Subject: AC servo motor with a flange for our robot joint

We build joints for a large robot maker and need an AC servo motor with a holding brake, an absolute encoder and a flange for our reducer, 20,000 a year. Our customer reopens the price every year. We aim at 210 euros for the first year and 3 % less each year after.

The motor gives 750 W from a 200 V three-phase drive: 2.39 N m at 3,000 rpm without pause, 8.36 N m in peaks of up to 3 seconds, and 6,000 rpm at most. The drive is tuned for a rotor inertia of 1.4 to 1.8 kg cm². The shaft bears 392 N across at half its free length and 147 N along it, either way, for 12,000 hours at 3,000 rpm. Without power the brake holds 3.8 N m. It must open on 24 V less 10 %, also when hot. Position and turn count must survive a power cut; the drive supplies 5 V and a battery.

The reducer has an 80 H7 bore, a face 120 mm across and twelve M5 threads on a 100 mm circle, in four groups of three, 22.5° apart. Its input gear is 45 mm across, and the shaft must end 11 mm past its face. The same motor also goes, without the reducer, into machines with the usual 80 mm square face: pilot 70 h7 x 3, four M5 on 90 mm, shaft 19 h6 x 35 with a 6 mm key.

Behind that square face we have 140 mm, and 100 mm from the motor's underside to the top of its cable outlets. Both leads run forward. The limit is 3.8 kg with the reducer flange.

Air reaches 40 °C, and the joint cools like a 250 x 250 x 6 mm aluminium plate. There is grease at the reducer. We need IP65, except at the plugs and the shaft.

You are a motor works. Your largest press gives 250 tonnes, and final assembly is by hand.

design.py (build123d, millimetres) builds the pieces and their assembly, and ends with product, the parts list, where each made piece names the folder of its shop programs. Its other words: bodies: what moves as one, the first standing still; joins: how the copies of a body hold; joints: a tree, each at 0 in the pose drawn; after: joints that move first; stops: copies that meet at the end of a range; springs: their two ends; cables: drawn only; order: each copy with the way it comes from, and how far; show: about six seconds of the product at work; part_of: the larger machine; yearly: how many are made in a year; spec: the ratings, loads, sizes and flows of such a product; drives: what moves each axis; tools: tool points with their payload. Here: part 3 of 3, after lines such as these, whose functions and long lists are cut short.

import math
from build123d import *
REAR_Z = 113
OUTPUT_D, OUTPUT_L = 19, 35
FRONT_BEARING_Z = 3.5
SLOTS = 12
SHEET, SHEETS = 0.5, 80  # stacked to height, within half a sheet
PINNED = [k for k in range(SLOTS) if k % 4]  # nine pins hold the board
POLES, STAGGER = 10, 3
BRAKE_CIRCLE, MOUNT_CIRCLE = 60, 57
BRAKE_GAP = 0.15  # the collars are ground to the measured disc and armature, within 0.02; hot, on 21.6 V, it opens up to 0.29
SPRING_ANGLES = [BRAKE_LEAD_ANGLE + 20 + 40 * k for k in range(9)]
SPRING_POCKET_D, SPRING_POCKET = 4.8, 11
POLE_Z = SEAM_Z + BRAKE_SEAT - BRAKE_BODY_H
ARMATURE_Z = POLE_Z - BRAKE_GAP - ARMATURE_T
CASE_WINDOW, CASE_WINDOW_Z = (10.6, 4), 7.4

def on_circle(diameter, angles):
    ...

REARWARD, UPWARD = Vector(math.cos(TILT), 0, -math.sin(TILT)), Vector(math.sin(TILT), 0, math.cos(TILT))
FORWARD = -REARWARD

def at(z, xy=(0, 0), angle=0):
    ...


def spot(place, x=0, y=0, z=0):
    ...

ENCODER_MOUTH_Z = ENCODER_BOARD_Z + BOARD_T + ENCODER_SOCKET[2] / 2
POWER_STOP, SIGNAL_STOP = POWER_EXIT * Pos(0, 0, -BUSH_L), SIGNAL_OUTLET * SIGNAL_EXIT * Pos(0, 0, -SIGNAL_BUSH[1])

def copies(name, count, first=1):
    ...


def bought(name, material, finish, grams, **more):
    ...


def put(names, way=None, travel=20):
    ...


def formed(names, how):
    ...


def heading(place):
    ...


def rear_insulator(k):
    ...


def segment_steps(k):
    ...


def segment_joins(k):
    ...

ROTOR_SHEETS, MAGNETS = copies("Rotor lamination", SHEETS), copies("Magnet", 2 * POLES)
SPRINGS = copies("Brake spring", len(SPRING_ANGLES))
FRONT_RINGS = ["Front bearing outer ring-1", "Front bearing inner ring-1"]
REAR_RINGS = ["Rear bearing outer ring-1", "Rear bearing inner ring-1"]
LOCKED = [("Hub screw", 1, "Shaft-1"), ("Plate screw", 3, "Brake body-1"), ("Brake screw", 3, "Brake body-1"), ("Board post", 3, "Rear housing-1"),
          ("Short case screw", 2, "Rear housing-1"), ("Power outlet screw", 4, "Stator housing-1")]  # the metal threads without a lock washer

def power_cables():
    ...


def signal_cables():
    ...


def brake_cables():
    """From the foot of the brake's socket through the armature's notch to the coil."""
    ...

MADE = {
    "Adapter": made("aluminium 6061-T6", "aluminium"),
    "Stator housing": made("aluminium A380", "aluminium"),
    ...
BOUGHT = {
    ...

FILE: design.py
    "Earth tag": bought("bare crimp ring terminal M3, 0.5 to 1 mm2, DIN 46234", "copper, tinned", "tinned", 0.45),
    "Power bush": bought("rubber grommet, bore 6.8 when free, for a 7.1 mm cable in an 8 mm hole", "rubber NBR", "black rubber", 0.1),
    "Signal bush": bought("rubber sleeve, bore 5.2 when free, for a 5.5 mm cable in a 6.4 mm hole", "rubber NBR", "black rubber", 0.03),
    "Power crimp ring": bought("cable crimp ring 3 x 0.4 for a 7.1 mm cable", "stainless steel 304", "stainless steel", 0.35),
    "Signal crimp ring": bought("cable crimp ring 2 x 0.3 for a 5.5 mm cable", "stainless steel 304", "stainless steel", 0.15),
    "Power socket": bought("board socket, 3-way, 3.96 mm pitch, keyed, side entry, surface mount, 250 V 7 A, 14 A for 3 s", "PBT-GF30 V0", "white plastic", 0.4),
    "Power board plug": bought("crimp plug, 3-way, 3.96 mm pitch, keyed, long grip, 250 V 7 A, 14 A for 3 s", "PBT-GF30 V0", "white plastic", 0.9),
    "Brake socket": bought("slide-in panel socket, 2-way, 2 mm pitch, keyed, 250 V 2 A", "PBT-GF30 V0", "white plastic", 0.3),
    "Brake plug": bought("crimp plug, 2-way, 2 mm pitch, keyed, long grip, 250 V 2 A", "PBT-GF30 V0", "white plastic", 0.3),
    "Encoder socket": bought("board socket, 7-way, 1 mm pitch, keyed, side entry, 50 V 1 A", "PBT-GF30 V0", "white plastic", 0.2),
    "Encoder board plug": bought("crimp plug, 7-way, 1 mm pitch, keyed, 50 V 1 A", "PBT-GF30 V0", "white plastic", 0.2),
    "Power plug": bought("cable plug, 6-way, keyed, with pin contacts, 250 V 9 A, 14 A for 3 s", "PBT-GF30", "black plastic", 4),
    "Signal plug": bought("cable plug, 8-way, keyed, with pin contacts, 125 V 3 A", "PBT-GF30", "black plastic", 2.5),
}


product = {
    "name": "AC servo motor 750 W, 80 mm frame, with brake, absolute encoder and joint adapter",
    "yearly": 20000,
    "part_of": "robot joint with its servo drive",
    "pieces": {name: {"folder": name.lower().replace(" ", "_"), **piece} for name, piece in MADE.items()} | BOUGHT,
    "bodies": {
        "frame": ["Stator housing-1"],
        # The friction disc turns with the hub and floats along it by half the brake's gap
        "rotor": ["Shaft-1", "Output key-1", "Hub key-1", *ROTOR_SHEETS, *MAGNETS, "Rotor band-1", "Balance ring-1", "Brake hub-1", "Friction disc-1",
                  FRONT_RINGS[1], REAR_RINGS[1], "Shaft circlip-1", "Hub shim-1", "Encoder hub-1", "Code disc-1", "Turn magnet-1", "Hub screw-1"],
        "armature": ["Armature-1"],
    },
    "joins": [
        *[join for k in range(SLOTS) for join in segment_joins(k)],
        ["Stator lamination-1", "Stator housing-1", "press"],
        *[[rear_insulator(k), "Connection board-1", "stake"] for k in PINNED],
        ["Power socket-1", "Connection board-1", "solder"], ["Brake socket-1", "Fixed plate-1", "press"],
        ["Encoder socket-1", "Encoder board-1", "solder"], ["Opto chip-1", "Encoder board-1", "solder"],
        ["Stator pin-1", "Stator housing-1", "press"], ["Seam dowel-1", "Stator housing-1", "press"],
        *[[pin, "Rear housing-1", "press"] for pin in copies("Board dowel", 2)],
        # Each plug is held by the friction latch that it is sold with
        ["Power board plug-1", "Power socket-1", "press"], ["Brake plug-1", "Brake socket-1", "press"], ["Encoder board plug-1", "Encoder socket-1", "press"],
        ["Oil seal-1", "Stator housing-1", "press"], ["Power bush-1", "Power outlet-1", "press"], ["Signal bush-1", "Signal outlet-1", "press"],
        [FRONT_RINGS[1], "Shaft-1", "press"], [REAR_RINGS[1], "Shaft-1", "press"], ["Output key-1", "Shaft-1", "press"], ["Hub key-1", "Shaft-1", "press"],
        ["Balance ring-1", "Shaft-1", "press"], ["Brake hub-1", "Shaft-1", "press"],
        *[[sheet, before, "glue"] for sheet, before in zip(ROTOR_SHEETS, ["Shaft-1", *ROTOR_SHEETS])],  # bonding varnish
        # Every sheet is bonded to the shaft, each magnet to all the sheets under it, and the band to all magnets
        *[[magnet, ROTOR_SHEETS[i // POLES * SHEETS // 2 + SHEETS // 4], "glue"] for i, magnet in enumerate(MAGNETS)],
        ["Rotor band-1", MAGNETS[0], "glue"],
        ["Brake coil-1", "Brake potting-1", "glue"], ["Brake potting-1", "Brake body-1", "glue"],
        ["Code disc-1", "Encoder hub-1", "glue"], ["Turn magnet-1", "Encoder hub-1", "glue"],
        *[[screw, nut, "glue"] for name, count, nut in LOCKED for screw in copies(name, count)],  # thread locker
    ],
    "joints": [
        {"name": "shaft", "type": "hinge", "on": "frame", "moves": "rotor", "at": spot(at(FRONT_BEARING_Z)), "axis": FORWARD, "after": {"brake": BRAKE_GAP}},
        {"name": "brake", "type": "slide", "on": "frame", "moves": "armature", "at": spot(at(ARMATURE_Z)), "axis": REARWARD, "range": [0, BRAKE_GAP]},
    ],
    "stops": [{"joint": "brake", "at": 0, "between": ["Armature-1", "Friction disc-1"]},
              {"joint": "brake", "at": BRAKE_GAP, "between": ["Armature-1", "Brake body-1"]}],
    "springs": [{"copy": name, "from": ["frame", spot(at(POLE_Z + SPRING_POCKET, xy))], "to": ["armature", spot(at(POLE_Z - BRAKE_GAP, xy))]}
                for name, xy in zip(SPRINGS, on_circle(BRAKE_CIRCLE, SPRING_ANGLES))],

    # Four coils of 50 turns in each phase, 0.99 ohm cold, give 2.5 N m in the air gap at 3.4 A rms with the magnets at 100 C; iron, seal and bearings take 0.1.
    # At 13.3 A rms they give about 8.6 N m hot, just over the peak. They induce 48 V for each 1000 rpm; from 3800 to 6000 rpm the drive weakens the field.
    # Rated losses are 48 W in the copper and up to 39 W in iron, brake and friction: on a 250 x 250 x 6 plate in air of 40 C the winding reaches about 122 C, of class F's 155.
    # The brake's coil has 340 ampere-turns when hot on 21.6 V. It pulls with 500 N across the new gap and 300 N across 0.29, against 300 N of the springs.
    # All twelve coils and twenty magnets drive; the brake's coil moves the armature
    "drives": [{"joint": "shaft", "by": ["Coil-1", "Magnet-1"], "rated": 2.39, "peak": 8.36, "speed": 36000, "brake": True}],
    "tools": [{"on": "Shaft-1", "at": spot(at(-OUTPUT_L / 2)), "payload_kg": 40}],  # a motor has no payload: this is its rated radial load, 392 N
    # Rails, all from the servo drive in its cabinet:
    #   200 V three-phase, 3.4 A rms (13.3 A at the peak): power plug, cores U V W (0.75 mm2), power socket, connection board, twelve coils in a star.
    #   Earth: power plug, green core, crimped lug on the stator housing.
    #   24 V, 0.42 A from the drive's brake relay: power plug, two yellow cores (300 V insulation), brake plug, socket on the brake, coil. It keeps off the connection board.
    #   5 V, 0.1 A and a 3.6 V battery: signal plug, encoder socket, encoder board with the opto chip; the position goes back on the RS-485 pair.
    # The cabinet holds the fuses, the drive's overcurrent and overload trips, and the varistor across the brake's coil.
    # Its stop circuit cuts U V W and the 24 V, and the springs close the brake.
    "cables": power_cables() + signal_cables() + brake_cables(),
    "order": [
        *[{"group": f"segment {k + 1}", "steps": segment_steps(k)} for k in range(SLOTS)],
        {"group": "ring board", "steps": [put("Connection board-1"), put("Power socket-1", REARWARD)]},
        {"group": "stator", "steps": [put("@segment 1"), *[put(f"@segment {k + 1}", REARWARD, 54) for k in range(1, SLOTS)], put("@ring board", REARWARD),
                                      formed("Encapsulation-1", "poured")]},
        # The friction disc is centred on a mandrel while the plate is screwed down
        {"group": "brake", "steps": [
            put("Brake body-1"), put("Brake coil-1", FORWARD), formed("Brake potting-1", "poured"),
            put(SPRINGS, FORWARD), put(copies("Brake collar", 3), FORWARD), put("Armature-1", FORWARD),
            put("Friction disc-1", FORWARD), put("Fixed plate-1", FORWARD), put(copies("Plate screw", 3), FORWARD), put("Brake socket-1", UPWARD)]},
        {"group": "rotor", "steps": [
            put("Shaft-1"), *[put(sheet, REARWARD, 99) for sheet in ROTOR_SHEETS], put(MAGNETS[:POLES], FORWARD, 22),
            put(MAGNETS[POLES:], REARWARD, 22), formed("Rotor band-1", "wound"), put("Balance ring-1", REARWARD, 60),
            put("Hub key-1", UPWARD), put("Brake hub-1", REARWARD, 50),
            # Once the rotor is balanced, the brake slides on its hub; then the rear bearing is pressed to its shoulder by its inner ring, with the shaft's output end on the anvil
            put("@brake", REARWARD, 50), put(REAR_RINGS, REARWARD)]},
        {"group": "rear", "steps": [put("Rear housing-1"), put(copies("Board dowel", 2), REARWARD), put("Housing O-ring-1", FORWARD, 8)]},
        {"group": "case", "steps": [put("Encoder case-1"), put("Case O-ring-1", FORWARD)]},
        # The disc's track is centred on the hub's bore under a microscope, to 0.005, before its glue is cured
        {"group": "disc", "steps": [put("Encoder hub-1"), put("Code disc-1", REARWARD), put("Turn magnet-1", REARWARD)]},
        {"group": "adapter", "steps": [put("Adapter-1"), put("Adapter O-ring-1", REARWARD)]},
        {"group": "reader", "steps": [put("Encoder board-1"), put("Opto chip-1", FORWARD), put("Encoder socket-1", REARWARD)]},
        *[{"group": f"{name.lower()} lead", "steps": [
            put(f"{name} outlet-1"), put(f"{name} bush-1", heading(stop)), put(f"{name} crimp ring-1", -UPWARD), put(f"{name} gasket-1", -UPWARD)]}
          for name, stop in (("Power", POWER_STOP), ("Signal", SIGNAL_STOP))],
        # Motor, flange downward: the stator drops into the hot housing along its pin, with its socket under the window
        put("Stator housing-1"), put("Stator pin-1", UPWARD), put("Seam dowel-1", REARWARD), put("@stator", REARWARD, 65),
        put(FRONT_RINGS, REARWARD, 75), put("Bearing shim-1", REARWARD, 60), put("Bore circlip-1", REARWARD, 60),
        # A sleeve through the seal's seat backs the inner ring while the shaft is pressed in by the shoulder of its encoder stub, clear of the rear bearing.
        # The brake is held back against that bearing, with its socket in line with the window.
        put("@rotor", REARWARD, 115), put("Shaft circlip-1", FORWARD, 45), put("Oil seal-1", FORWARD, 45),
        # The rear housing slides over brake and bearing
        put("Wave washer-1", REARWARD),
        put("@rear", REARWARD, 50), put(copies("Tie washer", 4), REARWARD), put(copies("Tie bolt", 4), REARWARD, 50), put(copies("Brake screw", 3), REARWARD),
        # Power lead: each lead comes with its plugs and lug on, and its outlet slides up the jacket while it is connected
        put("Earth tag-1", UPWARD), put("Earth washer-1", UPWARD), put("Earth screw-1", UPWARD),
        put(["Power board plug-1", "Brake plug-1"], UPWARD), put("@power lead", UPWARD),
        put(copies("Power outlet screw", 4), UPWARD), put("Power plug-1", (0, 0, 1)),
        # Encoder
        put(copies("Board post", 3), REARWARD), put("@case", REARWARD), put(copies("Short case screw", 2), REARWARD),
        put(copies("Flat washer", 2), REARWARD), put(copies("Lock washer", 2), REARWARD), put(copies("Long case screw", 2), REARWARD, 25),
        # The shim is picked to the measured depth from the posts' tops to the disc's face
        put("Hub shim-1", REARWARD), put("@disc", REARWARD), put("Hub screw-1", REARWARD), put("@reader", REARWARD), put(copies("Board screw", 3), REARWARD),
        # Signal lead and lid: the plug comes in through the window and is pushed home from the open rear.
        # The motor is then turned once on a test stand, and the encoder stores its eccentricity, its turn count's phase and the angle of the poles.
        put("Encoder board plug-1") | {"path": [11 * UPWARD, (ENCODER_MOUTH_Z - REAR_Z - CASE_WINDOW_Z) * FORWARD, 20 * UPWARD]},
        put("@signal lead", UPWARD), put(copies("Signal outlet screw", 2), UPWARD),
        put("Signal plug-1", (0, 0, 1)), put("Lid seal-1", REARWARD), put("Lid-1", REARWARD), put(copies("Lid screw", 2), REARWARD),
        # Output
        put("Output key-1", UPWARD), put("@adapter", FORWARD, 40),
        put(copies("Adapter washer", 4), REARWARD, 10), put(copies("Adapter screw", 4), REARWARD, 22),
    ],
    "show": [{"move": {"brake": BRAKE_GAP}, "seconds": 0.5}, {"move": {"shaft": 720}, "seconds": 2.5}, {"move": {"shaft": 270}, "seconds": 1.5},
             {"move": {"shaft": 360}, "seconds": 1}, {"move": {"brake": 0}, "seconds": 0.5}],
    "spec": {
        "grams": 3520,  # 3.1 kg for the motor; the adapter's 0.4 kg is an estimate
        "volts": 200, "watts": 750, "ip": 65,  # from the drive, not the mains; IP65 leaves out the plugs and the shaft's passage
        "mates": [["Stator housing-1", "PCD 90"], ["Adapter-1", "PCD 100"], ["Shaft-1", "M5"]],
        "loads": [{"on": "Shaft-1", "newtons": 392, "way": -UPWARD, "at": spot(at(-OUTPUT_L / 2))},
                  {"on": "Shaft-1", "newtons": 147, "way": REARWARD, "at": spot(at(-OUTPUT_L))},
                  {"joint": "shaft", "newton_metres": 8.36}],
    },
}
